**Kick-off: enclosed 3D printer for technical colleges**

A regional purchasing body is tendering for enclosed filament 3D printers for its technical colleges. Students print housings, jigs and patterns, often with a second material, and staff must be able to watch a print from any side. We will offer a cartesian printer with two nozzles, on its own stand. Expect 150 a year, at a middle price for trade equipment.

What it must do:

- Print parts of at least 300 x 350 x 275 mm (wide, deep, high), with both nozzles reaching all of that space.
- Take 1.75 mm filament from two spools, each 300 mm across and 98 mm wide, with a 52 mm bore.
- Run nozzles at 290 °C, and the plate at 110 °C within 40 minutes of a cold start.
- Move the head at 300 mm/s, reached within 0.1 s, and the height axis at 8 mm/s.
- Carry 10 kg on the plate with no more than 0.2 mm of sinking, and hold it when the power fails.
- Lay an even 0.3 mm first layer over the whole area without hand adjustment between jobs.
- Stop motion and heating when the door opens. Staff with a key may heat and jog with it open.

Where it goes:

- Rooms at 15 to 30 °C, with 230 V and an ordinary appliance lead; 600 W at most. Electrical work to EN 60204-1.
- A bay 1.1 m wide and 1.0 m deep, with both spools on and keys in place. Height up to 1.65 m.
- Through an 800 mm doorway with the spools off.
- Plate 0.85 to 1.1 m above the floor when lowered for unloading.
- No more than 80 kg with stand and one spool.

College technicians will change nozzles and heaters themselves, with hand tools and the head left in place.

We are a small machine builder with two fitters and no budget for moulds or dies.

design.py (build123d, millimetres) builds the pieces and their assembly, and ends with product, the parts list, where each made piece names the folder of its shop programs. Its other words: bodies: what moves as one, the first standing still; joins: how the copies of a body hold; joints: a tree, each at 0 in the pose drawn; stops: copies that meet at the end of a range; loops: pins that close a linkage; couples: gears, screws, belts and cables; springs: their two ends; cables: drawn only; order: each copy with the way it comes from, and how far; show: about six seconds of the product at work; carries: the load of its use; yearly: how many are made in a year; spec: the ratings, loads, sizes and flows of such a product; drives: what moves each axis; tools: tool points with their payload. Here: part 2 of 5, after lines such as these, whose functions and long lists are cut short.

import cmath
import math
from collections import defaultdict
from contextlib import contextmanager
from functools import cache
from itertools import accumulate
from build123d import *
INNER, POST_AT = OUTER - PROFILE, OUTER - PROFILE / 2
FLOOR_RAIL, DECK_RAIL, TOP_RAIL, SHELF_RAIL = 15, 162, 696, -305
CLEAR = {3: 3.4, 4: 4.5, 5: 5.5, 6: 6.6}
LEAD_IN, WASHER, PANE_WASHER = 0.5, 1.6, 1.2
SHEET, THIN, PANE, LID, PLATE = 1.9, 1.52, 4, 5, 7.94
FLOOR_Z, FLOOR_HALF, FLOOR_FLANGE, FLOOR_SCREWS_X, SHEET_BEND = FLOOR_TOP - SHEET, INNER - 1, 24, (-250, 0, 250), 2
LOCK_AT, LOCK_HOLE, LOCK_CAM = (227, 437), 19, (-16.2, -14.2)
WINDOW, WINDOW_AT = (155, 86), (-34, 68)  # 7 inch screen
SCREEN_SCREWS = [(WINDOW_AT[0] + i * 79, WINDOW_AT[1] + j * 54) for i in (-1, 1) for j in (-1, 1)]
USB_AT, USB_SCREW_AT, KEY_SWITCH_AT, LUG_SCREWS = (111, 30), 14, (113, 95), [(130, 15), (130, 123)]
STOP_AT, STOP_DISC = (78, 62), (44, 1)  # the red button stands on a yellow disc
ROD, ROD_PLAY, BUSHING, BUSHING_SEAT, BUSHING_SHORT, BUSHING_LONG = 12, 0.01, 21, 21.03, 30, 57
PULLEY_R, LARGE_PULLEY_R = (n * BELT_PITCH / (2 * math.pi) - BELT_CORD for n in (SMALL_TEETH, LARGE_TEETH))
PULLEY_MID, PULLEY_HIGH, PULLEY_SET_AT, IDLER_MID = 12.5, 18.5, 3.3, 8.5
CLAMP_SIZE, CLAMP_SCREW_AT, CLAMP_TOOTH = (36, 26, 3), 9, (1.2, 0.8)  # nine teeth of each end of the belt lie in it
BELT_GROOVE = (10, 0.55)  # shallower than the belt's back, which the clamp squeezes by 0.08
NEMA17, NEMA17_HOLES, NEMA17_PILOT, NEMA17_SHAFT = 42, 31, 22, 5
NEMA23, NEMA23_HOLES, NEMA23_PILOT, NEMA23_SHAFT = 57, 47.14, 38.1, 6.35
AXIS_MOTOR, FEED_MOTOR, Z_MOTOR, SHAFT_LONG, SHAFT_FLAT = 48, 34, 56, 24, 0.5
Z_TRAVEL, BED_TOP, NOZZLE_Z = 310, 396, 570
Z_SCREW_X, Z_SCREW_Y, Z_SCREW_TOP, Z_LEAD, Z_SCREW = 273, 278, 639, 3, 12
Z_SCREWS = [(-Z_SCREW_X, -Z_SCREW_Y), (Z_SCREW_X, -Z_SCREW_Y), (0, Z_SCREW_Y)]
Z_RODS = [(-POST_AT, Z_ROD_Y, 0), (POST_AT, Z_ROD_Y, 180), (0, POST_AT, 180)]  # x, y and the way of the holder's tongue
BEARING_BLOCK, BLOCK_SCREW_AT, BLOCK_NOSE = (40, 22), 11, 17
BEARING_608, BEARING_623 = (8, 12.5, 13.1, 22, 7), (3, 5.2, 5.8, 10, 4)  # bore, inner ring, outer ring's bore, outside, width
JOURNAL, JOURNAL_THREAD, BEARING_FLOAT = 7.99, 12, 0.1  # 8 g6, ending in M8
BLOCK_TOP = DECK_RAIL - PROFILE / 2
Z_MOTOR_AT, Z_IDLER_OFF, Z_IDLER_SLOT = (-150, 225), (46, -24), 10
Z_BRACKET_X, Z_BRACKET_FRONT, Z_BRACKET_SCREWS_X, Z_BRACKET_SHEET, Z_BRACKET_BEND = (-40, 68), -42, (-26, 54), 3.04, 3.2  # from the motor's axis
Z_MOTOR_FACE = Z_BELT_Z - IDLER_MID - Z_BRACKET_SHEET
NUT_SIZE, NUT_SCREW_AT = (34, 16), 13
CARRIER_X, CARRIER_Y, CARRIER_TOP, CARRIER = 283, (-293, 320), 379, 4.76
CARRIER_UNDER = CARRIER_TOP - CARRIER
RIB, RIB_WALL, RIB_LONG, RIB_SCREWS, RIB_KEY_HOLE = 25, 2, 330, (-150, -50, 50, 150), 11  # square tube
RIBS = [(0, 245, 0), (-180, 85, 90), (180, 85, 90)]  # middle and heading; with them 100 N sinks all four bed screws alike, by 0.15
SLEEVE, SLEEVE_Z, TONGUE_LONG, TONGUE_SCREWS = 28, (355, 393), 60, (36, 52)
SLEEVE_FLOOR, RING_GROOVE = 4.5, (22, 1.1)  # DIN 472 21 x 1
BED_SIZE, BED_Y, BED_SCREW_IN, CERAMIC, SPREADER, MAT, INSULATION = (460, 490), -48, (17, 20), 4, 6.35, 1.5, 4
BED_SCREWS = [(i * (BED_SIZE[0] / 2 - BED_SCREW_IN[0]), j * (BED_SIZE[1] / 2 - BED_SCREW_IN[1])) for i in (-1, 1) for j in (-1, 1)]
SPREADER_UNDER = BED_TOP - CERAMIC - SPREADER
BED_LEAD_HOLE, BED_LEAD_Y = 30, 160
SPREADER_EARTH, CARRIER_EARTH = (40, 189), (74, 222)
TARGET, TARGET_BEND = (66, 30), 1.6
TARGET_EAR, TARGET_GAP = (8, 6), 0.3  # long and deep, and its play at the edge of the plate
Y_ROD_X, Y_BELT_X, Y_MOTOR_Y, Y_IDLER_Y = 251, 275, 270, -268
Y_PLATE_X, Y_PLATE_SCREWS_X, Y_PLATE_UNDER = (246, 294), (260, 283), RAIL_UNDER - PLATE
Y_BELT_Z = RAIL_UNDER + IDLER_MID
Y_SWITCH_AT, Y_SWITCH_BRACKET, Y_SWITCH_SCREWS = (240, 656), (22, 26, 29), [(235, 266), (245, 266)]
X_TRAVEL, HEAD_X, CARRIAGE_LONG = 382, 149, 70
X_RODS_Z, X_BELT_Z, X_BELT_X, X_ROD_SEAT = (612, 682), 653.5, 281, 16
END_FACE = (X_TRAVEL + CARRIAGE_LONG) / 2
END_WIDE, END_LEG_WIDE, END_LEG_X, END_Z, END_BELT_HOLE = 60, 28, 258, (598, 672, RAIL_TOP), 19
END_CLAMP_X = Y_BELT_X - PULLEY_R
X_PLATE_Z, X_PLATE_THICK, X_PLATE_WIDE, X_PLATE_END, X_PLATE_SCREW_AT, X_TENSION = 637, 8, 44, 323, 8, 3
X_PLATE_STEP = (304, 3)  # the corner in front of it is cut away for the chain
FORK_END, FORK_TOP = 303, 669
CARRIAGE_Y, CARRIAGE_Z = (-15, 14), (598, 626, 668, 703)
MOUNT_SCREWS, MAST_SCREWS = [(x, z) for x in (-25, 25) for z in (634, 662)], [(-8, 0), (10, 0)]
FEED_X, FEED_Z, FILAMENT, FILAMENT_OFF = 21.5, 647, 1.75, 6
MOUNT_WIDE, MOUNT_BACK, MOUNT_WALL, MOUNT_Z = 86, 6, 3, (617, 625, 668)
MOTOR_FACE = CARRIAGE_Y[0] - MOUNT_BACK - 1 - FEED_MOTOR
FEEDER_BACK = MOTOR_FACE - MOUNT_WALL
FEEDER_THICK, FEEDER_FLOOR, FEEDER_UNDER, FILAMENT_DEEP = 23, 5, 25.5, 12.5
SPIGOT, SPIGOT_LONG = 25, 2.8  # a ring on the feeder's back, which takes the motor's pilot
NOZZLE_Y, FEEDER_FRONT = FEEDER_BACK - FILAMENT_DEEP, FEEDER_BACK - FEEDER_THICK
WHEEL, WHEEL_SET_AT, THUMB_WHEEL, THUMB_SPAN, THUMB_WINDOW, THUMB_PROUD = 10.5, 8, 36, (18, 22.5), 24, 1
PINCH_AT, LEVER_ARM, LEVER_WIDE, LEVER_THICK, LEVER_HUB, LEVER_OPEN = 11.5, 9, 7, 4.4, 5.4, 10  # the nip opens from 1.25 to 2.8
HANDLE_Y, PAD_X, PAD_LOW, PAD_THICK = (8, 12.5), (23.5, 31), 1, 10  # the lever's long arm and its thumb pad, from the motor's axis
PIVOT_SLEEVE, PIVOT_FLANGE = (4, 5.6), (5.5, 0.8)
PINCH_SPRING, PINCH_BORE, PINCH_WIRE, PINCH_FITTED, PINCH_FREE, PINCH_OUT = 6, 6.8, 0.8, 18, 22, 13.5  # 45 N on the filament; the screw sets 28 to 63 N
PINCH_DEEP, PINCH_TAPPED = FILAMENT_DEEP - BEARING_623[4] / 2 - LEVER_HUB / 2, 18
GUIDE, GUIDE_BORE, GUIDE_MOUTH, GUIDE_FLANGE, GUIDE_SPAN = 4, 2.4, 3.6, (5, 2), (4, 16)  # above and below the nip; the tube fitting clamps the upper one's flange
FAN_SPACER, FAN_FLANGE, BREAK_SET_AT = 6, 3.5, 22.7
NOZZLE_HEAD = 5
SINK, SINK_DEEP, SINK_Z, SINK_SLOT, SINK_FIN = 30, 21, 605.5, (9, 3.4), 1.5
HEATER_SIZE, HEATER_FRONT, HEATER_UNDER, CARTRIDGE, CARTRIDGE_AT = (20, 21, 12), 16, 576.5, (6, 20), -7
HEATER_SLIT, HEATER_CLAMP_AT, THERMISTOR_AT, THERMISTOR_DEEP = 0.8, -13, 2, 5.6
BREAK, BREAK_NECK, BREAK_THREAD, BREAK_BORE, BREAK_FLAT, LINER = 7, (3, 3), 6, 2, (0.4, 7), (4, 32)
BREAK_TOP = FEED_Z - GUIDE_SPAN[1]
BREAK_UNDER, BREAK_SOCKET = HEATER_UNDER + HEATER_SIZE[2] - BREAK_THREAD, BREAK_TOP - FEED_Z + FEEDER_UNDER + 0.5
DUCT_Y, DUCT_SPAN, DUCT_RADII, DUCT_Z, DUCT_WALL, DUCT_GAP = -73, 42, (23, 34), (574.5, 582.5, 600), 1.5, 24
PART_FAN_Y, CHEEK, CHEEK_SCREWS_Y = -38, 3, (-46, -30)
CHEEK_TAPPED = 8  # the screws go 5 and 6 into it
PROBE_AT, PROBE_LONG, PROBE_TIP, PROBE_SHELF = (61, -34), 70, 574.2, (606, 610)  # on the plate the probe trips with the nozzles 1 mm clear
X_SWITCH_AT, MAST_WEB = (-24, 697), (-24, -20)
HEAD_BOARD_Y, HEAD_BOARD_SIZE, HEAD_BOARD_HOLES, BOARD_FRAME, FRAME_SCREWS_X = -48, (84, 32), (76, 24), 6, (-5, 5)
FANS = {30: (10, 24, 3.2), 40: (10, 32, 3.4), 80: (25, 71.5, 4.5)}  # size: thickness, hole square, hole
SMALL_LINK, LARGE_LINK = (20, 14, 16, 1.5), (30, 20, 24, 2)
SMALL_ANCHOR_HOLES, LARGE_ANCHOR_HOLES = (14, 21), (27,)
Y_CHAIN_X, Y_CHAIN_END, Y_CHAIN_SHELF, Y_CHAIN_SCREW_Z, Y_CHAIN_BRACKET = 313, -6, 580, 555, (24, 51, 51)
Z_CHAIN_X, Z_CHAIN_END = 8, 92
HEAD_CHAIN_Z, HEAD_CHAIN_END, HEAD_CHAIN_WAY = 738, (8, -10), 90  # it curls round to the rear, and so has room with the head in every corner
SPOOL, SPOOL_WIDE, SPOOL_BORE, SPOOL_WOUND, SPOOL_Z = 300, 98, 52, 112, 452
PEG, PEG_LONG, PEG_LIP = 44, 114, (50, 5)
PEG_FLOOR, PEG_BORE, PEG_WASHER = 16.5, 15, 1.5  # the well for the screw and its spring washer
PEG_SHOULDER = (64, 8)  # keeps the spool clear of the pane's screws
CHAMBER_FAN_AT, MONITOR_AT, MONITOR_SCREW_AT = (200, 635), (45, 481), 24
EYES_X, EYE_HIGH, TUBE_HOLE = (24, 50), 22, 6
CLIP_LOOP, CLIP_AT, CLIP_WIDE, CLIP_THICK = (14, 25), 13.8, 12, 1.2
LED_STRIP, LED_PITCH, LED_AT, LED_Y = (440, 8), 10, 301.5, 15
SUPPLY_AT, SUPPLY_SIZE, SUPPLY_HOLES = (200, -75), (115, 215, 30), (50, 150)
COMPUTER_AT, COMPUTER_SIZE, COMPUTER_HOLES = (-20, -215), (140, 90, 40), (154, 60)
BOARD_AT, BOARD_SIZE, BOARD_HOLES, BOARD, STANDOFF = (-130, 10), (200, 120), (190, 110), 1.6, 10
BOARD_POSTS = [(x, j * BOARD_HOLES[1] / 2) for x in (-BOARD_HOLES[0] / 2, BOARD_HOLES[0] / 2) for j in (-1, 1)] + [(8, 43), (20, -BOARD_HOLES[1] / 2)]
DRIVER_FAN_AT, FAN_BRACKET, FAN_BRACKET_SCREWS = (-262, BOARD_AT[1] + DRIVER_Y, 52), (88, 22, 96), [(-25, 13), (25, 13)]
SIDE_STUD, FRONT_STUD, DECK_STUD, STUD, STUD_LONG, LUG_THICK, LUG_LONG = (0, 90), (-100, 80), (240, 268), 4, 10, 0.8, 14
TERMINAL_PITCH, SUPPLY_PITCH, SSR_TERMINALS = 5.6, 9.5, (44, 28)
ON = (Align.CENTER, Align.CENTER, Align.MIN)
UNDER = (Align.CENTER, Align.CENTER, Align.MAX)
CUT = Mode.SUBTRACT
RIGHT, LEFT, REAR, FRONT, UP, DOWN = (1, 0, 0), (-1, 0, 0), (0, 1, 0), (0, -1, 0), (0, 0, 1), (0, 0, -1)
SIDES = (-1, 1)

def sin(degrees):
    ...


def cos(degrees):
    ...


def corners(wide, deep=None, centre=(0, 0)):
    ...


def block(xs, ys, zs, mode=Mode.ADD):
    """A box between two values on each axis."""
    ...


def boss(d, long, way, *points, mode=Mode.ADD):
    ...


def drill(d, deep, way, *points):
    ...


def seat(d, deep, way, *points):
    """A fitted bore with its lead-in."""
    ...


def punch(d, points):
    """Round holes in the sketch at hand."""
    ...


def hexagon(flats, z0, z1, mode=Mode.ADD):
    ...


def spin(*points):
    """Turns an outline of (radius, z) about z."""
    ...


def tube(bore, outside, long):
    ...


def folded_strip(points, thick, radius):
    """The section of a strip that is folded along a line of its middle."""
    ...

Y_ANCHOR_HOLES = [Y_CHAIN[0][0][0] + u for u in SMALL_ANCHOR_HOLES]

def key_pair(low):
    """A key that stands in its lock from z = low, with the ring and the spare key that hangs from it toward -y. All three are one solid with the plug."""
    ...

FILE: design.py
BEARING_SPACER = (BEARING_608[0] + 0.1, 12, BEARING_BLOCK[1] - 2 * BEARING_608[4])
NUT_SEAT = BEARING_BLOCK[1] + PULLEY_HIGH


@cache
def make_bearing_spacer():  # between the inner rings, so that the nut's force passes no balls
    return tube(*BEARING_SPACER)


@cache
def make_lead_screw():
    """Tr12 x 3; z = 0 is its shoulder, against which a nut clamps bearings, spacer and pulley. The thread is drawn as rings."""
    top, foot, outer = Z_SCREW_TOP - BLOCK_TOP, -NUT_SEAT - JOURNAL_THREAD, Z_SCREW / 2
    root, journal = outer - Z_LEAD / 2, JOURNAL / 2
    turns = [(r, z + dz) for z in range(24, int(top) - 2, Z_LEAD) for r, dz in ((outer, 0), (root, 0.9), (outer, 1.8))]
    with BuildPart() as part:
        spin((0, foot), (journal - LEAD_IN, foot), (journal, foot + LEAD_IN), (journal, 0), (outer, 0), *turns, (outer, top - 1), (root, top), (0, top))
        block((BEARING_608[0] / 2 - SHAFT_FLAT, outer), (-outer, outer), (-BEARING_BLOCK[1] - 9, -BEARING_BLOCK[1] - 1), CUT)
    return part.part


@cache
def make_lead_nut():  # its thread is left off
    d, high = NUT_SIZE
    with BuildPart() as part:
        Cylinder(d / 2, high, align=UNDER)
        fillet(part.edges().filter_by(GeomType.CIRCLE).sort_by(Axis.Z)[0], 1.5)
        drill(Z_SCREW + 0.2, high, DOWN, (0, 0, 0))
        drill(4, 13, DOWN, *[(i * NUT_SCREW_AT, 0, 0) for i in SIDES])
    return part.part


@cache
def make_z_bracket():
    """An angle on the rear deck rail that carries the Z motor and the belt's tensioner. The origin is the motor's axis, at its face."""
    half, (left, right), rail, screw_z = Z_BRACKET_SHEET / 2, Z_BRACKET_X, INNER - Z_MOTOR_AT[1], DECK_RAIL - Z_MOTOR_FACE
    line = [(Z_BRACKET_FRONT, half), (rail - half, half), (rail - half, screw_z + 11)]
    with BuildPart() as part:
        extrude(Plane.YZ.offset(left) * folded_strip(line, Z_BRACKET_SHEET, Z_BRACKET_BEND), right - left, dir=RIGHT)
        with BuildSketch():
            Circle(NEMA23_PILOT / 2 + 0.2)
            with Locations(corners(NEMA23_HOLES)):
                Circle(CLEAR[4] / 2)
            with Locations(Z_IDLER_OFF):
                SlotCenterToCenter(Z_IDLER_SLOT, CLEAR[5], rotation=90)
        extrude(amount=Z_BRACKET_SHEET, mode=CUT)
        drill(CLEAR[6], Z_BRACKET_SHEET, FRONT, *[(x, rail, screw_z) for x in Z_BRACKET_SCREWS_X])
    return part.part


NUT_SCREWS = [(x + i * NUT_SCREW_AT, y) for x, y in Z_SCREWS for i in SIDES]
SLEEVE_SCREWS = [(x + u * cos(way), y) for x, y, way in Z_RODS for u in TONGUE_SCREWS]
CARRIER_TAPPED = [(Z_CHAIN_X, Z_CHAIN_END + u) for u in SMALL_ANCHOR_HOLES]
RIB_TAPPED = [(x + u * cos(heading), y + u * sin(heading)) for x, y, heading in RIBS for u in RIB_SCREWS]


@cache
def make_carrier():
    front, rear = CARRIER_Y
    with BuildPart() as part:
        with BuildSketch():
            with Locations((0, (front + rear) / 2)):
                RectangleRounded(2 * CARRIER_X, rear - front, 2)
            with Locations([(i * (CARRIER_X - 14), front + 17) for i in SIDES]):
                RectangleRounded(48, 34, 8)
            with Locations((0, rear)):
                RectangleRounded(SLEEVE + 4, 2 * (rear - POST_AT) + SLEEVE + 4, 4, mode=CUT)
            punch(Z_SCREW + 1, Z_SCREWS)
            punch(CLEAR[4] + 0.5, NUT_SCREWS)  # wide, so that the nuts find their screws and only the rods guide
            punch(CLEAR[5], SLEEVE_SCREWS)
            punch(CLEAR[4], [*[(x, BED_Y + y) for x, y in BED_SCREWS], CARRIER_EARTH])
            punch(BED_LEAD_HOLE, [(Z_CHAIN_X, BED_LEAD_Y)])
            punch(3, CARRIER_TAPPED)
            punch(5, RIB_TAPPED)
        extrude(amount=CARRIER)
    return part.part


@cache
def make_carrier_rib():
    """Lies along x under z = 0; its screws go in through the wide holes."""
    with BuildPart() as part:
        with BuildSketch(Plane.YZ), Locations((0, -RIB / 2)):
            Rectangle(RIB, RIB)
            Rectangle(RIB - 2 * RIB_WALL, RIB - 2 * RIB_WALL, mode=CUT)
        extrude(amount=RIB_LONG / 2, both=True)
        drill(CLEAR[5], RIB_WALL, DOWN, *[(u, 0, 0) for u in RIB_SCREWS])
        drill(RIB_KEY_HOLE, RIB_WALL, UP, *[(u, 0, -RIB) for u in RIB_SCREWS])
    return part.part


@cache
def make_bushing_holder():
    """Acetal sleeve for an LM12UU; its tongue goes under the carrier toward +x."""
    high = SLEEVE_Z[1] - SLEEVE_Z[0]
    with BuildPart() as part:
        with BuildSketch() as foot:
            Circle(SLEEVE / 2)
            with Locations((TONGUE_LONG / 2, 0)):
                RectangleRounded(TONGUE_LONG, SLEEVE - 6, 4)
            fillet(foot.vertices().filter_by(lambda v: 0 < v.X < SLEEVE / 2), 6)
        extrude(amount=CARRIER_UNDER - SLEEVE_Z[0])
        Cylinder(SLEEVE / 2, high, align=ON)
        drill(ROD + 2, high, UP, (0, 0, 0))
        seat(BUSHING - 0.06, high - SLEEVE_FLOOR, DOWN, (0, 0, high))
        drill(*RING_GROOVE, UP, (0, 0, SLEEVE_FLOOR + BUSHING_SHORT))
        drill(5, high, UP, *[(u, 0, 0) for u in TONGUE_SCREWS])
    return part.part


@cache
def make_retaining_ring():
    with BuildPart() as part:
        with BuildSketch():
            Circle(RING_GROOVE[0] / 2)
            punch(17.4, [(0, -0.4)])
            Rectangle(5, RING_GROOVE[0], align=(Align.CENTER, Align.MAX), mode=CUT)
        extrude(amount=1)
    return part.part


SPREADER_TAPPED = [(SPREADER_EARTH[0], SPREADER_EARTH[1] - BED_Y)]


def bed_plate(thick, hole, tapped_m4=()):
    with BuildPart() as part:
        with BuildSketch():
            RectangleRounded(*BED_SIZE, 2)
            punch(hole, BED_SCREWS)
            if tapped_m4:
                punch(4, tapped_m4)
        extrude(amount=thick)
    return part.part


@cache
def make_spreader():
    return bed_plate(SPREADER, CLEAR[4], SPREADER_TAPPED)


@cache
def make_print_plate():
    return bed_plate(CERAMIC, 6)


@cache
def make_heater_mat():
    """Silicone mat, with the pad for its leads, thermistor and thermal fuse."""
    with BuildPart() as part:
        Box(BED_SIZE[0] - 56, BED_SIZE[1] - 30, MAT, align=UNDER)
        boss(BED_LEAD_HOLE - 8, 5, DOWN, (Z_CHAIN_X, BED_LEAD_Y - BED_Y, -MAT))
    return part.part


@cache
def make_insulation():  # aramid felt
    with BuildPart() as part:
        with BuildSketch():
            Rectangle(BED_SIZE[0] - 6, BED_SIZE[1] - 6)
            punch(16, BED_SCREWS)
            with Locations(SPREADER_TAPPED), Locations((16, 4)):
                RectangleRounded(48, 20, 4, mode=CUT)
            punch(BED_LEAD_HOLE, [(Z_CHAIN_X, BED_LEAD_Y - BED_Y)])
        extrude(amount=INSULATION)
    return part.part


@cache
def make_bed_spacer():  # 8 high when free, and drawn as the levelling screw squeezes it
    return tube(CLEAR[4], 14, SPREADER_UNDER - CARRIER_TOP)


@cache
def make_probe_target():
    """A steel tab beside the plate: the reference on which the probe is checked before it maps the plate.
    Two ears are folded down beside the plate's edge, so that it can't turn with the levelling screw."""
    (long, deep), inside = TARGET_EAR, TARGET[1] + 2 * TARGET_BEND
    with BuildPart() as part:
        with BuildSketch():
            with Locations((TARGET[0] / 2 - 8, 0)):
                RectangleRounded(*TARGET, 2)
            punch(CLEAR[4], [(0, 0)])
        extrude(amount=THIN)
        with BuildSketch(Plane((BED_SCREW_IN[0] + TARGET_GAP, 0, -deep), x_dir=REAR, z_dir=RIGHT)):
            RectangleRounded(inside + 2 * THIN, 2 * (deep + THIN), TARGET_BEND + THIN)
            RectangleRounded(inside, 2 * deep, TARGET_BEND, mode=CUT)
            split(bisect_by=Plane.ZX)
        extrude(amount=long)
    return part.part


# ======== Y axis and bridge

@cache
def make_y_motor_plate():
    """Under the rear rail, turned over for the other side. The origin is the motor's axis."""
    (x0, x1), rail, half = [x - Y_BELT_X for x in Y_PLATE_X], INNER - Y_MOTOR_Y, NEMA17 / 2
    inboard = Y_SWITCH_AT[0] - Y_SWITCH_BRACKET[0] / 2 - Y_BELT_X
    with BuildPart() as part:
        with BuildSketch() as plate:
            Polygon((inboard, -half), (half + 3, -half), (half + 3, rail - 1), (x1, rail - 1), (x1, rail + 27), (x0, rail + 27), (x0, 8), (inboard, 8), align=None)
            fillet(plate.vertices(), 2)
            punch(NEMA17_PILOT + 0.5, [(0, 0)])
            punch(CLEAR[3], corners(NEMA17_HOLES))
            punch(CLEAR[6], [(x - Y_BELT_X, POST_AT - Y_MOTOR_Y) for x in Y_PLATE_SCREWS_X])
            punch(3, [(x - Y_BELT_X, y - Y_MOTOR_Y) for x, y in Y_SWITCH_SCREWS])
        extrude(amount=PLATE / 2, both=True)
    return part.part


@cache
def make_y_idler_plate():
    """Under the front rail, turned over for the other side; its slots tension the belt. The origin is the idler's axis."""
    (x0, x1), rail = [x - Y_BELT_X for x in Y_PLATE_X], -POST_AT - Y_IDLER_Y
    with BuildPart() as part:
        with BuildSketch() as plate:
            Polygon((x0, rail - 13), (x1, rail - 13), (x1, 12), (-12, 12), (x0, rail + 15), align=None)
            fillet(plate.vertices(), 2)
            with Locations([(x - Y_BELT_X, rail) for x in Y_PLATE_SCREWS_X]):
                SlotCenterToCenter(4, CLEAR[6], rotation=90, mode=CUT)
            punch(5, [(0, 0)])
        extrude(amount=PLATE / 2, both=True)
    return part.part


def angle_bracket(wide, reach, high):
    """A folded angle: its top lies under z = 0 toward +y, and its upright leg hangs behind y = 0."""
    extrude(Plane.YZ * folded_strip([(reach, -SHEET / 2), (SHEET / 2, -SHEET / 2), (SHEET / 2, -high)], SHEET, SHEET_BEND), wide / 2, both=True)


Y_SWITCH_FACE = Y_MOTOR_Y - NEMA17 / 2 - 1


@cache
def make_y_switch_bracket():
    with BuildPart() as part:
        angle_bracket(*Y_SWITCH_BRACKET)
        drill(8.4, SHEET, REAR, (0, 0, Y_SWITCH_AT[1] - Y_PLATE_UNDER))
        drill(CLEAR[3], SHEET, DOWN, *[(x - Y_SWITCH_AT[0], y - Y_SWITCH_FACE, 0) for x, y in Y_SWITCH_SCREWS])
    return part.part


@cache
def make_y_chain_bracket():
    with BuildPart() as part:
        angle_bracket(*Y_CHAIN_BRACKET)
        drill(CLEAR[6], SHEET, REAR, (Y_CHAIN_X - POST_AT, 0, Y_CHAIN_SCREW_Z - Y_CHAIN_SHELF))
        drill(CLEAR[3], SHEET, DOWN, *[(0, INNER - y, 0) for y in Y_ANCHOR_HOLES])
    return part.part


X_PLATE_SCREW_Z = X_PLATE_Z + X_PLATE_THICK / 2


@cache
def make_bridge_end():
    """Rides on a Y rod and holds both X rods; one piece serves either side. The origin is the Y rod's axis, at its middle; outboard is +x."""
    inner, leg, outer = (x - Y_ROD_X for x in (END_FACE, END_LEG_X, END_CLAMP_X))
    low, shoulder, top = (z - TOP_RAIL for z in END_Z)
    belt_z, half, leg_half = Y_BELT_Z - TOP_RAIL, END_WIDE / 2, END_LEG_WIDE / 2
    with BuildPart() as part:
        with BuildSketch(Plane.YZ.offset(inner)) as face:
            Polygon((-leg_half, low), (leg_half, low), (leg_half, shoulder), (half, shoulder), (half, top), (-half, top), (-half, shoulder), (-leg_half, shoulder), align=None)
            fillet(face.vertices().filter_by(lambda v: abs(v.X) < half and v.Y > low), 6)
        extrude(amount=outer - inner)
        block((leg, outer), (-half, half), (low, shoulder), CUT)
        block((outer - BELT_GROOVE[1], outer), (-half, half), (belt_z - BELT_GROOVE[0] / 2, belt_z + BELT_GROOVE[0] / 2), CUT)
        seat(BUSHING_SEAT, END_WIDE, REAR, (0, -half, 0))
        seat(ROD, X_ROD_SEAT, RIGHT, *[(inner, 0, z - TOP_RAIL) for z in X_RODS_Z])
        drill(4, leg_half, REAR, (inner + X_ROD_SEAT / 2, -leg_half, X_RODS_Z[0] - TOP_RAIL))
        drill(4, top - X_RODS_Z[1] + TOP_RAIL, DOWN, (inner + X_ROD_SEAT / 2, 0, top))
        drill(CLEAR[4], 13, DOWN, (inner + X_ROD_SEAT / 2, 0, top))
        drill(END_BELT_HOLE, leg - inner, RIGHT, (inner, 0, X_BELT_Z - TOP_RAIL))
        plate_screws = [(inner, i * X_PLATE_SCREW_AT, X_PLATE_SCREW_Z - TOP_RAIL) for i in SIDES]
        drill(CLEAR[4], leg - inner, RIGHT, *plate_screws)
        drill(7.5, leg - inner - 22, RIGHT, *plate_screws)
        drill(3, 12, LEFT, (outer, 0, belt_z - CLAMP_SCREW_AT))
        drill(3, outer, LEFT, (outer, 0, belt_z + CLAMP_SCREW_AT))
    return part.part


@cache
def make_x_motor_plate():
    """Slots tension the belt. The origin is the motor's axis, at its face."""
    inner, outer, half = END_LEG_X - X_BELT_X, X_PLATE_END - X_BELT_X, X_PLATE_WIDE / 2
    step_x, step_y = X_PLATE_STEP[0] - X_BELT_X, X_PLATE_STEP[1]
    with BuildPart() as part:
        with BuildSketch() as plate:
            Polygon((inner, -half), (step_x, -half), (step_x, step_y), (outer, step_y), (outer, half), (inner, half), align=None)
            fillet(plate.vertices().sort_by_distance((step_x, step_y, 0))[0], 6)
            fillet(plate.vertices().group_by(Axis.X)[-1], 3)
            SlotCenterToCenter(X_TENSION, NEMA17_PILOT + 0.2, mode=CUT)
            with Locations(corners(NEMA17_HOLES)):
                SlotCenterToCenter(X_TENSION, CLEAR[3], mode=CUT)
            punch(3, [(Y_CHAIN_X - X_BELT_X, Y_CHAIN_END + u) for u in SMALL_ANCHOR_HOLES])
        extrude(amount=X_PLATE_THICK)
        drill(4, 11.5, RIGHT, *[(inner, i * X_PLATE_SCREW_AT, X_PLATE_THICK / 2) for i in SIDES])
    return part.part


@cache
def make_idler_fork():
    """Carries the X idler on the left bridge end; outboard is +x. The origin is the idler's axis, at the underside."""
    inner, outer, high = END_LEG_X - X_BELT_X, FORK_END - X_BELT_X, FORK_TOP - X_PLATE_Z
    with BuildPart() as part:
        with BuildSketch(Plane.XZ):
            with Locations(((inner + outer) / 2, high / 2)):
                Rectangle(outer - inner, high)
            with Locations((inner, X_BELT_Z - X_PLATE_Z)):
                RectangleRounded(2 * (14 - inner), 2 * IDLER_MID, 4, mode=CUT)
        extrude(amount=END_LEG_WIDE / 2, both=True)
        drill(CLEAR[5], X_PLATE_THICK, UP, (0, 0, 0))
        drill(5, X_PLATE_THICK, DOWN, (0, 0, high))
        drill(4, 11.5, RIGHT, *[(inner, i * X_PLATE_SCREW_AT, X_PLATE_THICK / 2) for i in SIDES])
    return part.part


@cache
def make_carriage():
    """The origin lies between the X rods, at the belt's height."""
    (front, rear), half = CARRIAGE_Y, CARRIAGE_LONG / 2
    low, under, over, top = (z - X_BELT_Z for z in CARRIAGE_Z)
    with BuildPart() as part:
        block((-half, half), (front, rear), (low, top))
        block((-half, half), (-PULLEY_R, rear), (under, over), CUT)
        block((-half, half), (-PULLEY_R - BELT_GROOVE[1], 0), (-BELT_GROOVE[0] / 2, BELT_GROOVE[0] / 2), CUT)
        seat(BUSHING_SEAT, CARRIAGE_LONG, RIGHT, *[(-half, 0, z - X_BELT_Z) for z in X_RODS_Z])
        drill(CLEAR[4], -front, REAR, *[(x, front, z - X_BELT_Z) for x, z in MOUNT_SCREWS])
        drill(3, -front, REAR, *[(0, front, i * CLAMP_SCREW_AT) for i in SIDES])
        drill(3, 8.5, DOWN, *[(x, y, top) for x, y in MAST_SCREWS])
    return part.part


# ======== Head

def diagonal(square, slope):
    """Two opposite holes of a square."""
    return [(j * square / 2, j * slope * square / 2) for j in SIDES]


MOTOR_SCREWS = [(i * FEED_X + x, z) for i in SIDES for x, z in diagonal(NEMA17_HOLES, i)]
FAN_TAPPED, DRILL_POINT = 9.5, 0.3  # the point's height, in diameters


@cache
def make_extruder_mount():
    """A channel that holds both feed motors (NEMA 17). The origin is between their axes, on the face that meets the carriage."""
    low, floor, top = (z - FEED_Z for z in MOUNT_Z)
    wall_back, front, half = MOTOR_FACE - CARRIAGE_Y[0], FEEDER_BACK - CARRIAGE_Y[0], MOUNT_WIDE / 2
    with BuildPart() as part:
        block((-half, half), (front, 0), (low, top))
        block((-half, half), (wall_back, -MOUNT_BACK), (floor, top), CUT)
        with BuildSketch(Plane.XZ.offset(-wall_back)):
            with Locations([(i * FEED_X, top / 2) for i in SIDES]):
                SlotCenterToCenter(top, SPIGOT + 0.1, rotation=90)
            with Locations(MOTOR_SCREWS):
                Circle(CLEAR[3] / 2)
        extrude(amount=MOUNT_WALL, mode=CUT)
        drill(4, MOUNT_BACK, FRONT, *[(x, 0, z - FEED_Z) for x, z in MOUNT_SCREWS])
        drill(3, 9, DOWN, *[(x, -MOUNT_BACK / 2, top) for x in FRAME_SCREWS_X])
        for i in SIDES:
            drill(3, CHEEK_TAPPED, (-i, 0, 0), *[(i * half, y - CARRIAGE_Y[0], (low + floor) / 2) for y in CHEEK_SCREWS_Y])
    return part.part


def feeder(inboard):
    """The origin is on the motor's axis, at the back; z runs to the front and y up. The filament passes on the inboard side of the wheel.
    Two screws draw the feeder, the mount and the motor together, metal on metal; the fan has the two other corners."""
    half, path, room, (under, over) = NEMA17 / 2, inboard * FILAMENT_OFF, WHEEL / 2 + 0.4, HANDLE_Y
    side_wall = PINCH_AT + LEVER_ARM * sin(LEVER_OPEN) + BEARING_623[3] / 2 + 0.5
    stop = lambda x: LEVER_ARM + (under - LEVER_ARM - (PINCH_AT - x) * sin(LEVER_OPEN)) / cos(LEVER_OPEN)  # under the opened lever
    pocket = [(-half, over), (-half, stop(-half)), (-room, stop(-room)), (-room, -room), (side_wall, -room), (side_wall, over + 0.4)]
    with BuildPart() as part:
        with BuildSketch() as body:
            with Locations((0, (half - FEEDER_UNDER) / 2)):
                Rectangle(NEMA17, half + FEEDER_UNDER)
            chamfer(body.vertices(), 3)
            punch(CLEAR[3], diagonal(NEMA17_HOLES, -inboard))
            punch(NEMA17_SHAFT + 3, [(0, 0)])
            punch(3, [(inboard * PINCH_AT, LEVER_ARM)])
        extrude(amount=FEEDER_THICK)
        boss(SPIGOT, SPIGOT_LONG, DOWN, (0, 0, 0))
        seat(NEMA17_PILOT + 0.02, SPIGOT_LONG, UP, (0, 0, -SPIGOT_LONG))
        drill(3, FAN_TAPPED, DOWN, *[(x, y, FEEDER_THICK) for x, y in diagonal(FANS[40][1], inboard)])
        with BuildSketch(Plane.XY.offset(FEEDER_FLOOR)) as hollow:
            Polygon(*[(inboard * x, y) for x, y in pocket[::inboard]], align=None)
            fillet(hollow.vertices().filter_by(lambda v: v.Y < 0 or inboard * v.X > 0), LEVER_WIDE / 2)
        extrude(amount=FEEDER_THICK, mode=CUT)
        drill(THUMB_WHEEL + 1.4, FEEDER_THICK, UP, (0, 0, THUMB_SPAN[0] - 0.5))
        with BuildSketch(Plane.XY.offset(FILAMENT_DEEP)), Locations((-inboard * (THUMB_WHEEL / 2 - THUMB_PROUD + half / 2), 0)):
            RectangleRounded(half, THUMB_WINDOW, LEVER_WIDE / 2)
        extrude(amount=FEEDER_THICK, mode=CUT)
        drill(GUIDE, half + FEEDER_UNDER, FRONT, (path, half, FILAMENT_DEEP))
        for j, way in zip(SIDES, (REAR, FRONT)):
            with Locations(Plane((path, j * (GUIDE_SPAN[1] - GUIDE_FLANGE[1]), FILAMENT_DEEP), z_dir=way)):
                Cylinder(GUIDE_FLANGE[0] / 2, half, align=UNDER, mode=CUT)
                Cone(GUIDE_FLANGE[0] / 2, GUIDE / 2, DRILL_POINT * (GUIDE_FLANGE[0] - GUIDE), align=ON, mode=CUT)
        drill(6, half - GUIDE_SPAN[1] + 0.5, FRONT, (path, half, FILAMENT_DEEP))
        seat(BREAK, BREAK_SOCKET, REAR, (path, -FEEDER_UNDER, FILAMENT_DEEP))
        with Locations(Plane((path, BREAK_SOCKET - FEEDER_UNDER, FILAMENT_DEEP), z_dir=REAR)):
            Cone(BREAK / 2 - 0.1, 0, DRILL_POINT * (BREAK - 0.2), align=ON, mode=CUT)
        drill(3, FEEDER_THICK - FILAMENT_DEEP, DOWN, (path, -BREAK_SET_AT, FEEDER_THICK))
        drill(CLEAR[3], FEEDER_UNDER, REAR, (0, -FEEDER_UNDER, WHEEL_SET_AT))
        drill(PINCH_BORE, FEEDER_UNDER + under, REAR, (-inboard * PINCH_OUT, -FEEDER_UNDER, PINCH_DEEP))
        drill(8, PINCH_TAPPED, REAR, (-inboard * PINCH_OUT, -FEEDER_UNDER, PINCH_DEEP))
    return part.part


@cache
def make_left_feeder():
    return feeder(1)


@cache
def make_right_feeder():
    return feeder(-1)


PAD_HOLE_AT, PAD_HOLE_DEEP = (-PINCH_AT - PAD_X[1], (PAD_LOW + HANDLE_Y[1]) / 2, 0), 4


@cache
def make_pinch_lever():
    """A bell crank, turned over for the other side: 20 N down on its pad lifts the roller off the filament. The origin is the roller's axis, at its middle; the pivot is toward +y."""
    (under, over), (near, far) = HANDLE_Y, (-PINCH_AT - x for x in PAD_X)
    with BuildPart() as part:
        with BuildSketch() as crank:
            with Locations((0, LEVER_ARM / 2)):
                SlotCenterToCenter(LEVER_ARM, LEVER_WIDE, rotation=90)
            Polygon((0, under), (0, over), (far, over), (far, PAD_LOW), (near, PAD_LOW), (near, under), align=None)
            fillet(crank.vertices().filter_by(lambda v: abs(v.Y - under) < 0.01), 1.6)
        extrude(amount=LEVER_THICK / 2, both=True)
        block((far, near), (PAD_LOW, over), (-PAD_THICK / 2, PAD_THICK / 2))
        boss(5, LEVER_HUB, UP, (0, 0, -LEVER_HUB / 2))
        boss(LEVER_WIDE - 1, LEVER_HUB, UP, (0, LEVER_ARM, -LEVER_HUB / 2))
        drill(3, LEVER_HUB, UP, (0, 0, -LEVER_HUB / 2))
        drill(PIVOT_SLEEVE[0] + 0.03, LEVER_HUB, UP, (0, LEVER_ARM, -LEVER_HUB / 2))
        drill(CLEAR[3], PAD_HOLE_DEEP, RIGHT, PAD_HOLE_AT)
    return part.part


@cache
def make_filament_guide():
    """Pressed into the feeder, with its funnel toward the nip. z = 0 is the back of its flange."""
    long, r, rim, thick = GUIDE_SPAN[1] - GUIDE_SPAN[0], (GUIDE + 0.02) / 2, (GUIDE_FLANGE[0] - 0.1) / 2, GUIDE_FLANGE[1]
    funnel = (GUIDE_MOUTH - GUIDE_BORE) / 2 / math.tan(math.radians(30))
    with BuildPart() as part:
        spin((GUIDE_BORE / 2, 0), (rim, 0), (rim, thick), (r, thick + 2 * DRILL_POINT * (rim - r)), (r, long), (GUIDE_MOUTH / 2, long), (GUIDE_BORE / 2, long - funnel))
    return part.part


@cache
def make_pivot_sleeve():
    (d, long), (rim, thick) = PIVOT_SLEEVE, PIVOT_FLANGE
    with BuildPart() as part:
        Cylinder((d - 0.02) / 2, long, align=ON)
        boss(rim, thick, UP, (0, 0, long))
        drill(3.1, long + thick, UP, (0, 0, 0))
    return part.part


@cache
def make_pinch_spring():  # a coil, drawn as the tube that it fills
    return tube(PINCH_SPRING - 2 * PINCH_WIRE, PINCH_SPRING, PINCH_FITTED)


FEED_WHEEL_BACK, FEED_KNURL = FEEDER_FLOOR + 0.5, (FILAMENT_DEEP - 2, FILAMENT_DEEP + 2.5)


@cache
def make_feed_wheel():
    """Knurled where it bites the filament, and on the thumb rim that stands proud in the feeder's side window. z = 0 is the feeder's back."""
    back, front = THUMB_SPAN
    with BuildPart() as part:
        boss(WHEEL, front - FEED_WHEEL_BACK, UP, (0, 0, FEED_WHEEL_BACK))
        boss(THUMB_WHEEL, front - back, UP, (0, 0, back))
        drill(NEMA17_SHAFT + 0.02, front, UP, (0, 0, 0))
        drill(3, WHEEL / 2, RIGHT, (0, 0, WHEEL_SET_AT))
    return part.part


@cache
def make_fan_spacer():
    """A frame on four feet, between which the fan's air gets out and a thumb gets in. Two feet are hollow over the motor's screws."""
    with BuildPart() as part:
        with BuildSketch() as frame:
            Rectangle(NEMA17, NEMA17)
            chamfer(frame.vertices(), 3)
            punch(CLEAR[3], diagonal(FANS[40][1], 1))
            punch(THUMB_WHEEL, [(0, 0)])
        extrude(amount=FAN_SPACER)
        with BuildSketch():
            Rectangle(NEMA17, THUMB_WINDOW)
            Rectangle(THUMB_WINDOW, NEMA17)
            with Locations(diagonal(NEMA17_HOLES - 3.5, -1)):
                RectangleRounded(10, 10, 3)
        extrude(amount=FAN_SPACER - 2, mode=CUT)
    return part.part


@cache
def make_heat_sink():
    """The origin is its middle, on the filament; z runs to the fan (30 mm, holes on a 24 square) and y up."""
    (long, high), half = SINK_SLOT, SINK_DEEP / 2
    with BuildPart() as part:
        with BuildSketch():
            Rectangle(SINK, SINK)
            with GridLocations(SINK - long - 2 * SINK_FIN, high + SINK_FIN, 2, 4):
                SlotOverall(long, high, mode=CUT)
        extrude(amount=half, both=True)
        seat(BREAK, SINK, REAR, (0, -SINK / 2, 0))
        drill(3, 10, DOWN, *[(x, y, half) for x, y in corners(FANS[30][1])])
        drill(3, half, UP, (0, 0, -half))
    return part.part


BREAK_FLAT_SPAN = [FEED_Z - BREAK_SET_AT - BREAK_UNDER + j * BREAK_FLAT[1] / 2 for j in SIDES]

@cache
def make_heat_break():
    """z = 0 meets the nozzle: M6 thread, thin neck, and the cold shank with its liner and a flat for the feeder's set screw."""
    top, neck_top, r = BREAK_TOP - BREAK_UNDER, BREAK_THREAD + BREAK_NECK[1], (BREAK - 0.02) / 2
    with BuildPart() as part:
        spin((0, 0), (2.4, 0), (3, 0.6), (3, BREAK_THREAD), (BREAK_NECK[0] / 2, BREAK_THREAD), (BREAK_NECK[0] / 2, neck_top), (r, neck_top), (r, top - 0.3), (r - 0.3, top), (0, top))
        drill(BREAK_BORE, top, UP, (0, 0, 0))
        drill(LINER[0] + 0.1, LINER[1], DOWN, (0, 0, top))
        block((-r, r), (-BREAK, BREAK_FLAT[0] - BREAK / 2), BREAK_FLAT_SPAN, CUT)
    return part.part


@cache
def make_liner():
    outside, long = LINER
    with BuildPart() as part:
        spin((BREAK_BORE / 2, 0), (outside / 2, 0), (outside / 2, long), (BREAK_BORE / 2 + LEAD_IN, long), (BREAK_BORE / 2, long - 2 * LEAD_IN))
    return part.part


@cache
def make_heater_block():
    """The origin is its middle on the nozzle's M6 thread. A screw draws the slit shut on the cartridge; the thermistor goes in from either side.
    Its upper half stands above the duct, so that a spanner holds it while the nozzle is changed."""
    wide, deep, high = HEATER_SIZE
    with BuildPart() as part:
        block((-wide / 2, wide / 2), (-HEATER_FRONT, deep - HEATER_FRONT), (-high / 2, high / 2))
        drill(6, high, UP, (0, 0, -high / 2))
        drill(CARTRIDGE[0], wide, RIGHT, (-wide / 2, CARTRIDGE_AT, 0))
        block((-wide / 2, wide / 2), (-HEATER_FRONT, CARTRIDGE_AT), (-HEATER_SLIT / 2, HEATER_SLIT / 2), CUT)
        drill(3, high / 2, UP, (0, HEATER_CLAMP_AT, 0))
        drill(CLEAR[3], high / 2, DOWN, (0, HEATER_CLAMP_AT, 0))
        for i in SIDES:
            drill(3, THERMISTOR_DEEP, (-i, 0, 0), (i * wide / 2, THERMISTOR_AT, 0))
    return part.part


@cache
def make_cartridge():
    with BuildPart() as part:
        Cylinder(CARTRIDGE[0] / 2 - 0.02, CARTRIDGE[1])
    return part.part


@cache
def make_thermistor():
    with BuildPart() as part:
        hexagon(4.5, 0, 4)
        boss(3, 3, DOWN, (0, 0, 0))
    return part.part


@cache
def make_nozzle():
    """M6 x 1, 12.5 long, hexagon 7, bore 0.4; z = 0 is its tip. It seals on the heat break, so its hexagon stays clear of the block."""
    top = BREAK_UNDER - NOZZLE_Z
    with BuildPart() as part:
        spin((0, 0), (0.6, 0), (2.4, 2.2), (3, 2.2), (3, top), (0, top))
        hexagon(7, 2.2, NOZZLE_HEAD)
        drill(0.4, top, UP, (0, 0, 0))
        drill(BREAK_BORE, top, UP, (0, 0, 1.8))
    return part.part


FITTING_THREAD = NEMA17 / 2 - GUIDE_SPAN[1]


@cache
def make_tube_fitting():
    with BuildPart() as part:
        spin((0, -FITTING_THREAD), (3, -FITTING_THREAD), (3, 0), (4, 0), (4, 12), (3, 12), (3, 13), (4.5, 13), (4.5, 14), (2.05, 14), (2.05, 4), (0, 4))
        hexagon(9, 0, 4)
        drill(GUIDE_BORE, FITTING_THREAD + 4, DOWN, (0, 0, 4))
    return part.part


def fan(size, blades, recess=0):
    """An axial fan that stands on z = 0; recess: depth of the counterbores for its screws."""
    thick, holes, hole = FANS[size]
    bore, hub = size - 2.6, size / 2
    with BuildPart() as part:
        with BuildSketch():
            RectangleRounded(size, size, size / 12)
            punch(bore, [(0, 0)])
            punch(hole, corners(holes))
        extrude(amount=thick)
        with Locations((0, 0, thick)):
            Cone(bore / 2, size / 2 - 0.4, thick / 6, align=UNDER, mode=CUT)
        Cylinder(hub / 2, thick - 0.5, align=ON)
        with PolarLocations(bore / 2 - hub / 4, 4, start_angle=20):
            Box(hub / 2 + 1.2, size / 20, 1, align=ON)
        with Locations((0, 0, thick * 0.55)), PolarLocations((bore + hub) / 4 - size / 30, blades):
            Box((bore - hub) / 2, thick * 0.85, 0.8, rotation=(42, 0, 0))
        if recess:
            drill(6, recess, DOWN, *[(x, y, thick) for x, y in corners(holes)])
    return part.part


@cache
def make_sink_fan():
    return fan(30, 7)


@cache
def make_head_fan():
    return fan(40, 7, recess=FANS[40][0] - FAN_FLANGE)


@cache
def make_large_fan():
    return fan(80, 7)


@cache
def make_duct():
    """Leads the part fan's air round both hot ends. The origin is the middle of the head, under the X rods, at the duct's underside."""
    (inner, outer), wall_ = DUCT_RADII, DUCT_WALL
    ring, deck = DUCT_Z[1] - DUCT_Z[0], DUCT_Z[2] - DUCT_Z[0]
    screw_z, side = (MOUNT_Z[0] + MOUNT_Z[1]) / 2 - DUCT_Z[0], MOUNT_WIDE / 2

    def passage(off):
        """The horseshoe and the funnel under the fan, off inside their outer faces."""
        with BuildPart() as room:
            with BuildSketch(Plane.XY.offset(off)):
                with Locations((0, DUCT_Y)):
                    SlotCenterToCenter(DUCT_SPAN, 2 * (outer - off))
                    SlotCenterToCenter(DUCT_SPAN, 2 * (inner + off), mode=CUT)
            extrude(amount=ring - 2 * off)
            fillet(room.edges().filter_by(Plane.XY), 3.5 - off)
            block((-DUCT_GAP / 2 - off, DUCT_GAP / 2 + off), (DUCT_Y - 2 * outer, DUCT_Y), (0, ring), CUT)
            with BuildSketch(Plane.XY.offset(off + 1)), Locations((0, DUCT_Y + outer + 1)):
                RectangleRounded(DUCT_SPAN - 2 - 2 * off, 20 - 2 * off, 4 - off)
            with BuildSketch(Plane.XY.offset(deck - 7)), Locations((0, PART_FAN_Y)):
                RectangleRounded(41 - 2 * off, 40 - 2 * off, 4 - off)
            loft()
        return room.part

    with BuildPart() as part:
        add(passage(0))
        block((-side - CHEEK, side + CHEEK), (PART_FAN_Y - 20, PART_FAN_Y + 20), (deck - 7, deck))
        with BuildSketch(Plane.YZ.offset(side)):
            Polygon((PART_FAN_Y - 20, deck - 7), (PART_FAN_Y + 20, deck - 7), (PART_FAN_Y + 20, deck + 6), (PART_FAN_Y + 13, screw_z + 5), (PART_FAN_Y - 13, screw_z + 5), (PART_FAN_Y - 20, deck + 6), align=None)
        cheek = extrude(amount=CHEEK)
        add(cheek.mirror(Plane.YZ))
        block((-side - 36, -side), (PART_FAN_Y - 3, PART_FAN_Y + 5), (screw_z - 7, screw_z - 4))  # arm that carries the leads
        block((-side - 36, -side - 33), (PART_FAN_Y - 3, PART_FAN_Y + 5), (screw_z - 7, screw_z + 7))
        add(passage(wall_), mode=CUT)
        drill(34, 8, DOWN, (0, PART_FAN_Y, deck))
        for i in SIDES:
            block((i * (DUCT_GAP / 2 + 3), i * (DUCT_GAP / 2 + 12)), (DUCT_Y - inner - 4, DUCT_Y - inner + 1), (0, 4), CUT)
            block((i * (DUCT_SPAN / 2 + inner - 2), i * (DUCT_SPAN / 2 + inner + 4)), (NOZZLE_Y - 3, NOZZLE_Y + 9), (0, 4), CUT)
            drill(CLEAR[3], CHEEK, (i, 0, 0), *[(i * side, y, screw_z) for y in CHEEK_SCREWS_Y])
        drill(2.3, 7, DOWN, *[(x, y, deck) for x, y in corners(FANS[40][1], centre=(0, PART_FAN_Y))])
    return part.part


@cache
def make_probe_bracket():
    """Takes the M12 probe; it shares the duct's two screws on the right. The origin is the probe's axis, under the shelf."""
    back, screw_z = MOUNT_WIDE / 2 + CHEEK - PROBE_AT[0], (MOUNT_Z[0] + MOUNT_Z[1]) / 2 - PROBE_SHELF[0]
    front, rear = CHEEK_SCREWS_Y[0] - 5 - PROBE_AT[1], 11
    with BuildPart() as part:
        with BuildSketch() as shelf:
            Polygon((back, front), (rear, -rear), (rear, rear), (back, rear), align=None)
            fillet(shelf.vertices().group_by(Axis.X)[-1], 8)
            punch(12.5, [(0, 0)])
        extrude(amount=PROBE_SHELF[1] - PROBE_SHELF[0])
        block((back, back + CHEEK), (front + 1, rear), (0, screw_z + 5))
        drill(CLEAR[3], CHEEK, RIGHT, *[(back, y - PROBE_AT[1], screw_z) for y in CHEEK_SCREWS_Y])
    return part.part


def proximity_switch(d, long):
    with BuildPart() as part:
        spin((0, 0), (d / 2 - 0.6, 0), (d / 2, 0.6), (d / 2, long - 4), (d / 2 - 0.7, long - 4), (d / 2 - 0.7, long), (0, long))
    return part.part


@cache
def make_probe():
    return proximity_switch(12, PROBE_LONG)


@cache
def make_home_switch():
    return proximity_switch(8, 36)


MAST_PLATE = 5


@cache
def make_chain_mast():
    """Carries the head's drag chain and the X home switch. The origin is the middle of the carriage's top."""
    top, face, hole_y = CARRIAGE_Z[3], HEAD_CHAIN_END[0] - LARGE_LINK[1] / 2, HEAD_CHAIN_END[1] + LARGE_ANCHOR_HOLES[0]
    front, chain_z, back = CARRIAGE_Y[0] - 0.5, HEAD_CHAIN_Z - top, face - MAST_PLATE
    with BuildPart() as part:
        block((MAST_WEB[0], 16), (-13, hole_y + 12), (0, 4))
        with BuildSketch(Plane.YZ.offset(MAST_WEB[0])):
            Polygon((hole_y - 12, 0), (hole_y - 12, 10), (front - 10, 10), (front - 18, 2), (front - 18, -16), (front, -16), (front, 0), align=None)
            punch(8.4, [(X_SWITCH_AT[0], X_SWITCH_AT[1] - top)])
        extrude(amount=MAST_WEB[1] - MAST_WEB[0])
        block((back, face), (hole_y - 12, hole_y + 12), (0, chain_z + 12))
        for y in (hole_y - 12, hole_y + 9):
            with BuildSketch(Plane.XZ.offset(-y)):
                Polygon((MAST_WEB[0], 4), (back, 4), (back, chain_z - 10), (MAST_WEB[0], 10), align=None)
            extrude(amount=-3)
        drill(CLEAR[6], MAST_PLATE, LEFT, (face, hole_y, chain_z))
        drill(CLEAR[3] + 0.2, 4, UP, *[(x, y, 0) for x, y in MAST_SCREWS])
    return part.part


FRAME_SCREWS = [(x, CARRIAGE_Y[0] - MOUNT_BACK / 2 - HEAD_BOARD_Y) for x in FRAME_SCREWS_X]


@cache
def make_board_frame():
    """Lies on the feed motors under the head's board, whose middle is the origin; its tongue is screwed to the mount."""
    wide, deep = HEAD_BOARD_SIZE
    with BuildPart() as part:
        with BuildSketch():
            RectangleRounded(wide, deep, 2)
            Rectangle(4 * FRAME_SCREWS_X[1], CARRIAGE_Y[0] - 0.2 - HEAD_BOARD_Y, align=(Align.CENTER, Align.MIN))
            Rectangle(HEAD_BOARD_HOLES[0] - 8, deep - 4, mode=CUT)
            Rectangle(wide - 4, HEAD_BOARD_HOLES[1] - 8, mode=CUT)
            punch(2.3, corners(*HEAD_BOARD_HOLES))
            punch(CLEAR[3], FRAME_SCREWS)
        extrude(amount=BOARD_FRAME)
    return part.part


@cache
def make_head_board():  # it gives each heater, sensor, fan and motor of the head a keyed socket of its own
    with BuildPart() as part:
        with BuildSketch():
            Rectangle(*HEAD_BOARD_SIZE)
            punch(3.2, corners(*HEAD_BOARD_HOLES))
        extrude(amount=BOARD)
    return part.part


# ======== Drag chains

def chain_part(link, ends="both", face=-1, holes=()):
    """A link from x = 0 to its pitch, with its pins along z: eyes at the start, studs at the end. An anchor has only its "eyes" or "studs", on the origin, and a tail on one face."""
    pitch, high, wide, wall_ = link
    r, half = high / 2, wide / 2
    start = 0 if ends != "studs" else -pitch
    middle = (start + r + 0.3, start + pitch - r - 0.3)
    with BuildPart() as part:
        for i in SIDES:
            block(middle, (-r, r), (i * (half - 2 * wall_ - 0.1), i * half))
            if ends != "studs":
                boss(high, wall_, (0, 0, -i), (0, 0, i * half))
                block((0, middle[0]), (-r, r), (i * (half - wall_), i * half))
                drill(0.3 * high + 0.1, wall_, (0, 0, -i), (0, 0, i * half))
            if ends != "eyes":
                pin = start + pitch
                boss(high, wall_, (0, 0, -i), (pin, 0, i * (half - wall_ - 0.1)))
                block((middle[1], pin), (-r, r), (i * (half - 2 * wall_ - 0.1), i * (half - wall_ - 0.1)))
                boss(0.3 * high, wall_, (0, 0, i), (pin, 0, i * (half - wall_ - 0.1)))
            if ends == "both":
                block((0.27 * pitch, 0.73 * pitch), (i * (r - wall_), i * r), (2 * wall_ - half + 0.2, half - 2 * wall_ - 0.2))
                block(middle, (i * (r - wall_), i * r), (-half, half))
        if ends != "both":
            way = 1 if ends == "eyes" else -1
            block((way * (r + 0.3), way * (holes[-1] + 0.3 * high + 1)), (face * (r - wall_), face * r), (-half, half))
            drill(CLEAR[3 if link == SMALL_LINK else 6], high, REAR, *[(way * u, -r, 0) for u in holes])
    return part.part


@cache
def make_small_link():
    return chain_part(SMALL_LINK)


@cache
def make_large_link():
    return chain_part(LARGE_LINK)


@cache
def make_small_anchor():
    return chain_part(SMALL_LINK, "studs", 1, SMALL_ANCHOR_HOLES)


@cache
def make_bridge_anchor():
    return chain_part(SMALL_LINK, "eyes", -1, SMALL_ANCHOR_HOLES)


@cache
def make_bed_anchor():
    return chain_part(SMALL_LINK, "eyes", 1, SMALL_ANCHOR_HOLES)


@cache
def make_large_anchor():
    return chain_part(LARGE_LINK, "studs", -1, LARGE_ANCHOR_HOLES)


@cache
def make_head_anchor():
    return chain_part(LARGE_LINK, "eyes", 1, LARGE_ANCHOR_HOLES)


# ======== Filament supply and lights

@cache
def make_spool_holder():
    (lip, lip_long), (shoulder, thick) = PEG_LIP, PEG_SHOULDER
    with BuildPart() as part:
        spin((0, 0), (shoulder / 2, 0), (shoulder / 2, thick), (PEG / 2, thick), (PEG / 2, PEG_LONG - lip_long), (lip / 2, PEG_LONG - lip_long), (lip / 2, PEG_LONG - 1), (lip / 2 - 1, PEG_LONG), (0, PEG_LONG))
        drill(CLEAR[6], PEG_FLOOR, UP, (0, 0, 0))
        drill(PEG_BORE, PEG_LONG - PEG_FLOOR, DOWN, (0, 0, PEG_LONG))
    return part.part


@cache
def make_spool():
    """A 2 kg spool with its ribbed flanges and its winding."""
    rim, bore = SPOOL / 2, SPOOL_BORE / 2
    half = [(bore, 0), (bore + 4, 0), (bore + 4, 5), (100, 5), (100, 0), (104, 0), (104, 2.5), (rim - 4, 2.5), (rim - 4, 0), (rim, 0), (rim, 5), (SPOOL_WOUND, 7)]
    with BuildPart() as part:
        spin(*half, *[(r, SPOOL_WIDE - z) for r, z in half[::-1]])
        with Locations((0, 0, 0.5)), PolarLocations(122, 48):
            Box(38, 1.6, 3, align=ON)
        with Locations((0, 0, 1)), PolarLocations(65, 6):
            Box(72, 3, 5, align=ON)
    return part.part


@cache
def make_filament_monitor():
    """Its wheel counts the filament that passes along y."""
    with BuildPart() as part:
        with BuildSketch():
            RectangleRounded(62, 22, 2)
            punch(CLEAR[4], [(i * MONITOR_SCREW_AT, 0) for i in SIDES])
        extrude(amount=6)
        block((-17, 17), (-11, 11), (0, 20))
        boss(9, 36, REAR, (0, -18, 12))
        drill(2.5, 36, REAR, (0, -18, 12))
    return part.part


@cache
def make_eye_bolt():
    with BuildPart() as part:
        spin((0, -8), (3, -8), (3, 0), (5.5, 0), (5.5, 2), (2, 4), (2, EYE_HIGH - 6), (0, EYE_HIGH - 6))
        with Locations((0, 0, EYE_HIGH)):
            Torus(6.5, 1.6, rotation=(90, 0, 0))
    return part.part


@cache
def make_cable_clip():
    """A P-clip for leads that run along x; its loop lies toward +y."""
    wide, high = CLIP_LOOP
    with BuildPart() as part:
        with BuildSketch(Plane.YZ), Locations((CLIP_AT, CLIP_THICK + high / 2)):
            RectangleRounded(wide + 2 * CLIP_THICK, high + 2 * CLIP_THICK, 3 + CLIP_THICK)
            RectangleRounded(wide, high, 3, mode=CUT)
        extrude(amount=CLIP_WIDE / 2, both=True)
        block((-CLIP_WIDE / 2, CLIP_WIDE / 2), (-6, CLIP_AT - wide / 2), (0, 2 * CLIP_THICK))
        block((-CLIP_WIDE / 2, CLIP_WIDE / 2), (0, 10), (0, CLIP_THICK))
        drill(CLEAR[6], 2 * CLIP_THICK, UP, (0, 0, 0))
    return part.part


@cache
def make_led_strip():
    long, wide = LED_STRIP
    with BuildPart() as part:
        Box(long, wide, 1, align=ON)
        with GridLocations(LED_PITCH, 0, long // LED_PITCH, 1):
            Box(5, 5, 2.6, align=ON)
    return part.part


# ======== Electrics

@cache
def make_touchscreen():
    """Its glass lies on z = 0, behind the console's window."""
    with BuildPart() as part:
        Box(WINDOW[0] + 14, WINDOW[1] + 30, 5, align=UNDER)
        Box(WINDOW[0] - 30, WINDOW[1] - 20, 15, align=UNDER)
        drill(3, 5, DOWN, *[(x - WINDOW_AT[0], s - WINDOW_AT[1], 0) for x, s in SCREEN_SCREWS])
    return part.part


@cache
def make_usb_socket():
    with BuildPart() as part:
        with BuildSketch():
            SlotOverall(2 * USB_SCREW_AT + 8, 10)
            punch(3, [(i * USB_SCREW_AT, 0) for i in SIDES])
        extrude(amount=-6)
        Box(17, 10, 16, align=UNDER)
        Box(12.3, 4.7, 10, align=UNDER, mode=CUT)
    return part.part


@cache
def make_usb_stick():
    with BuildPart() as part:
        with BuildSketch(Plane.XZ) as body:
            with Locations((0, 9)):
                Rectangle(12.2, 38)
            fillet(body.vertices().group_by(Axis.Y)[-1], 5)
            punch(5, [(0, 22)])
        extrude(amount=2.3, both=True)
    return part.part


@cache
def make_key_switch():
    """For a 19 mm hole, with its key; its bezel stands on z = 0."""
    with BuildPart() as part:
        spin((0, -26), (8, -26), (8, -14), (LOCK_HOLE / 2, -14), (LOCK_HOLE / 2, 0), (11.5, 0), (11.5, 2), (9, 5), (0, 5))
        key_pair(4)
    return part.part


@cache
def make_stop_button():
    """For a 19 mm hole, with a mushroom head; its bezel stands on z = 0."""
    with BuildPart() as part:
        spin((0, -26), (8, -26), (8, -14), (LOCK_HOLE / 2, -14), (LOCK_HOLE / 2, 0), (11.5, 0), (11.5, 3), (7, 3), (7, 12), (15, 12), (15, 18), (12, 21), (0, 21))
    return part.part


@cache
def make_stop_disc():
    return tube(LOCK_HOLE + 0.2, *STOP_DISC)


@cache
def make_ring_lug():
    with BuildPart() as part:
        with BuildSketch():
            Circle(3.8)
            Rectangle(12, 4, align=(Align.MIN, Align.CENTER))
            punch(4.2, [(0, 0)])
        extrude(amount=LUG_THICK)
        block((LUG_LONG / 2, LUG_LONG), (-2, 2), (0, 4))
    return part.part


@cache
def make_tapped_lug():  # its own nut, for where no spanner fits
    with BuildPart() as part:
        add(make_ring_lug())
        Cylinder(3, 4, align=ON)
        drill(3, 4, UP, (0, 0, 0))
    return part.part


@cache
def make_power_supply():
    wide, long, high = SUPPLY_SIZE
    with BuildPart() as part:
        Box(wide, long, high, align=ON)
        block((-wide / 2 + 2, wide / 2 - 2), (long / 2 - 16, long / 2), (18, high), CUT)
        with Locations((0, long / 2 - 8, 18)), GridLocations(SUPPLY_PITCH, 0, 10, 1):
            Box(1.2, 14, 8, align=ON)
        with Locations((0, -30, high)), GridLocations(8, 0, 9, 1):
            Box(3, 70, 2, align=UNDER, mode=CUT)
        drill(4, 6, UP, *[(x, y, 0) for x, y in corners(*SUPPLY_HOLES)])
    return part.part


@cache
def make_computer():
    wide, deep, high = COMPUTER_SIZE
    with BuildPart() as part:
        with BuildSketch():
            RectangleRounded(COMPUTER_HOLES[0] + 14, deep - 10, 3)
            punch(CLEAR[4], corners(*COMPUTER_HOLES))
        extrude(amount=2)
        Box(wide, deep, high, align=ON)
        with Locations((0, 0, high)), GridLocations(8, 0, 16, 1):
            Box(4, deep, 7, align=UNDER, mode=CUT)
    return part.part


@cache
def make_motion_board():
    with BuildPart() as part:
        with BuildSketch():
            Rectangle(*BOARD_SIZE)
            punch(3.2, BOARD_POSTS)
        extrude(amount=BOARD)
    return part.part


@cache
def make_stepper_driver():
    """A 16-pin module in its two socket strips, with a heat sink whose fins run along x."""
    with BuildPart() as part:
        with GridLocations(12.7, 0, 2, 1):
            Box(2.5, 20.3, 11, align=ON)
        block((-7.6, 7.6), (-10.15, 10.15), (11, 12.6))
        block((-4.5, 4.5), (-7, 7), (12.6, 26))
        with Locations((0, 0, 26)), GridLocations(0, 3.2, 1, 4):
            Box(9, 2, 10, align=UNDER, mode=CUT)
    return part.part


@cache
def make_fan_bracket():
    """Stands the drivers' fan on the floor sheet. Its foot lies under z = 0 toward +y, so it is used upside down."""
    with BuildPart() as part:
        angle_bracket(*FAN_BRACKET)
        drill(76, SHEET, REAR, (0, 0, -DRIVER_FAN_AT[2]))
        drill(CLEAR[4], SHEET, REAR, *[(x, 0, z) for x, z in corners(FANS[80][1], centre=(0, -DRIVER_FAN_AT[2]))])
        drill(CLEAR[4], SHEET, DOWN, *[(x, SHEET + y, 0) for x, y in FAN_BRACKET_SCREWS])
    return part.part
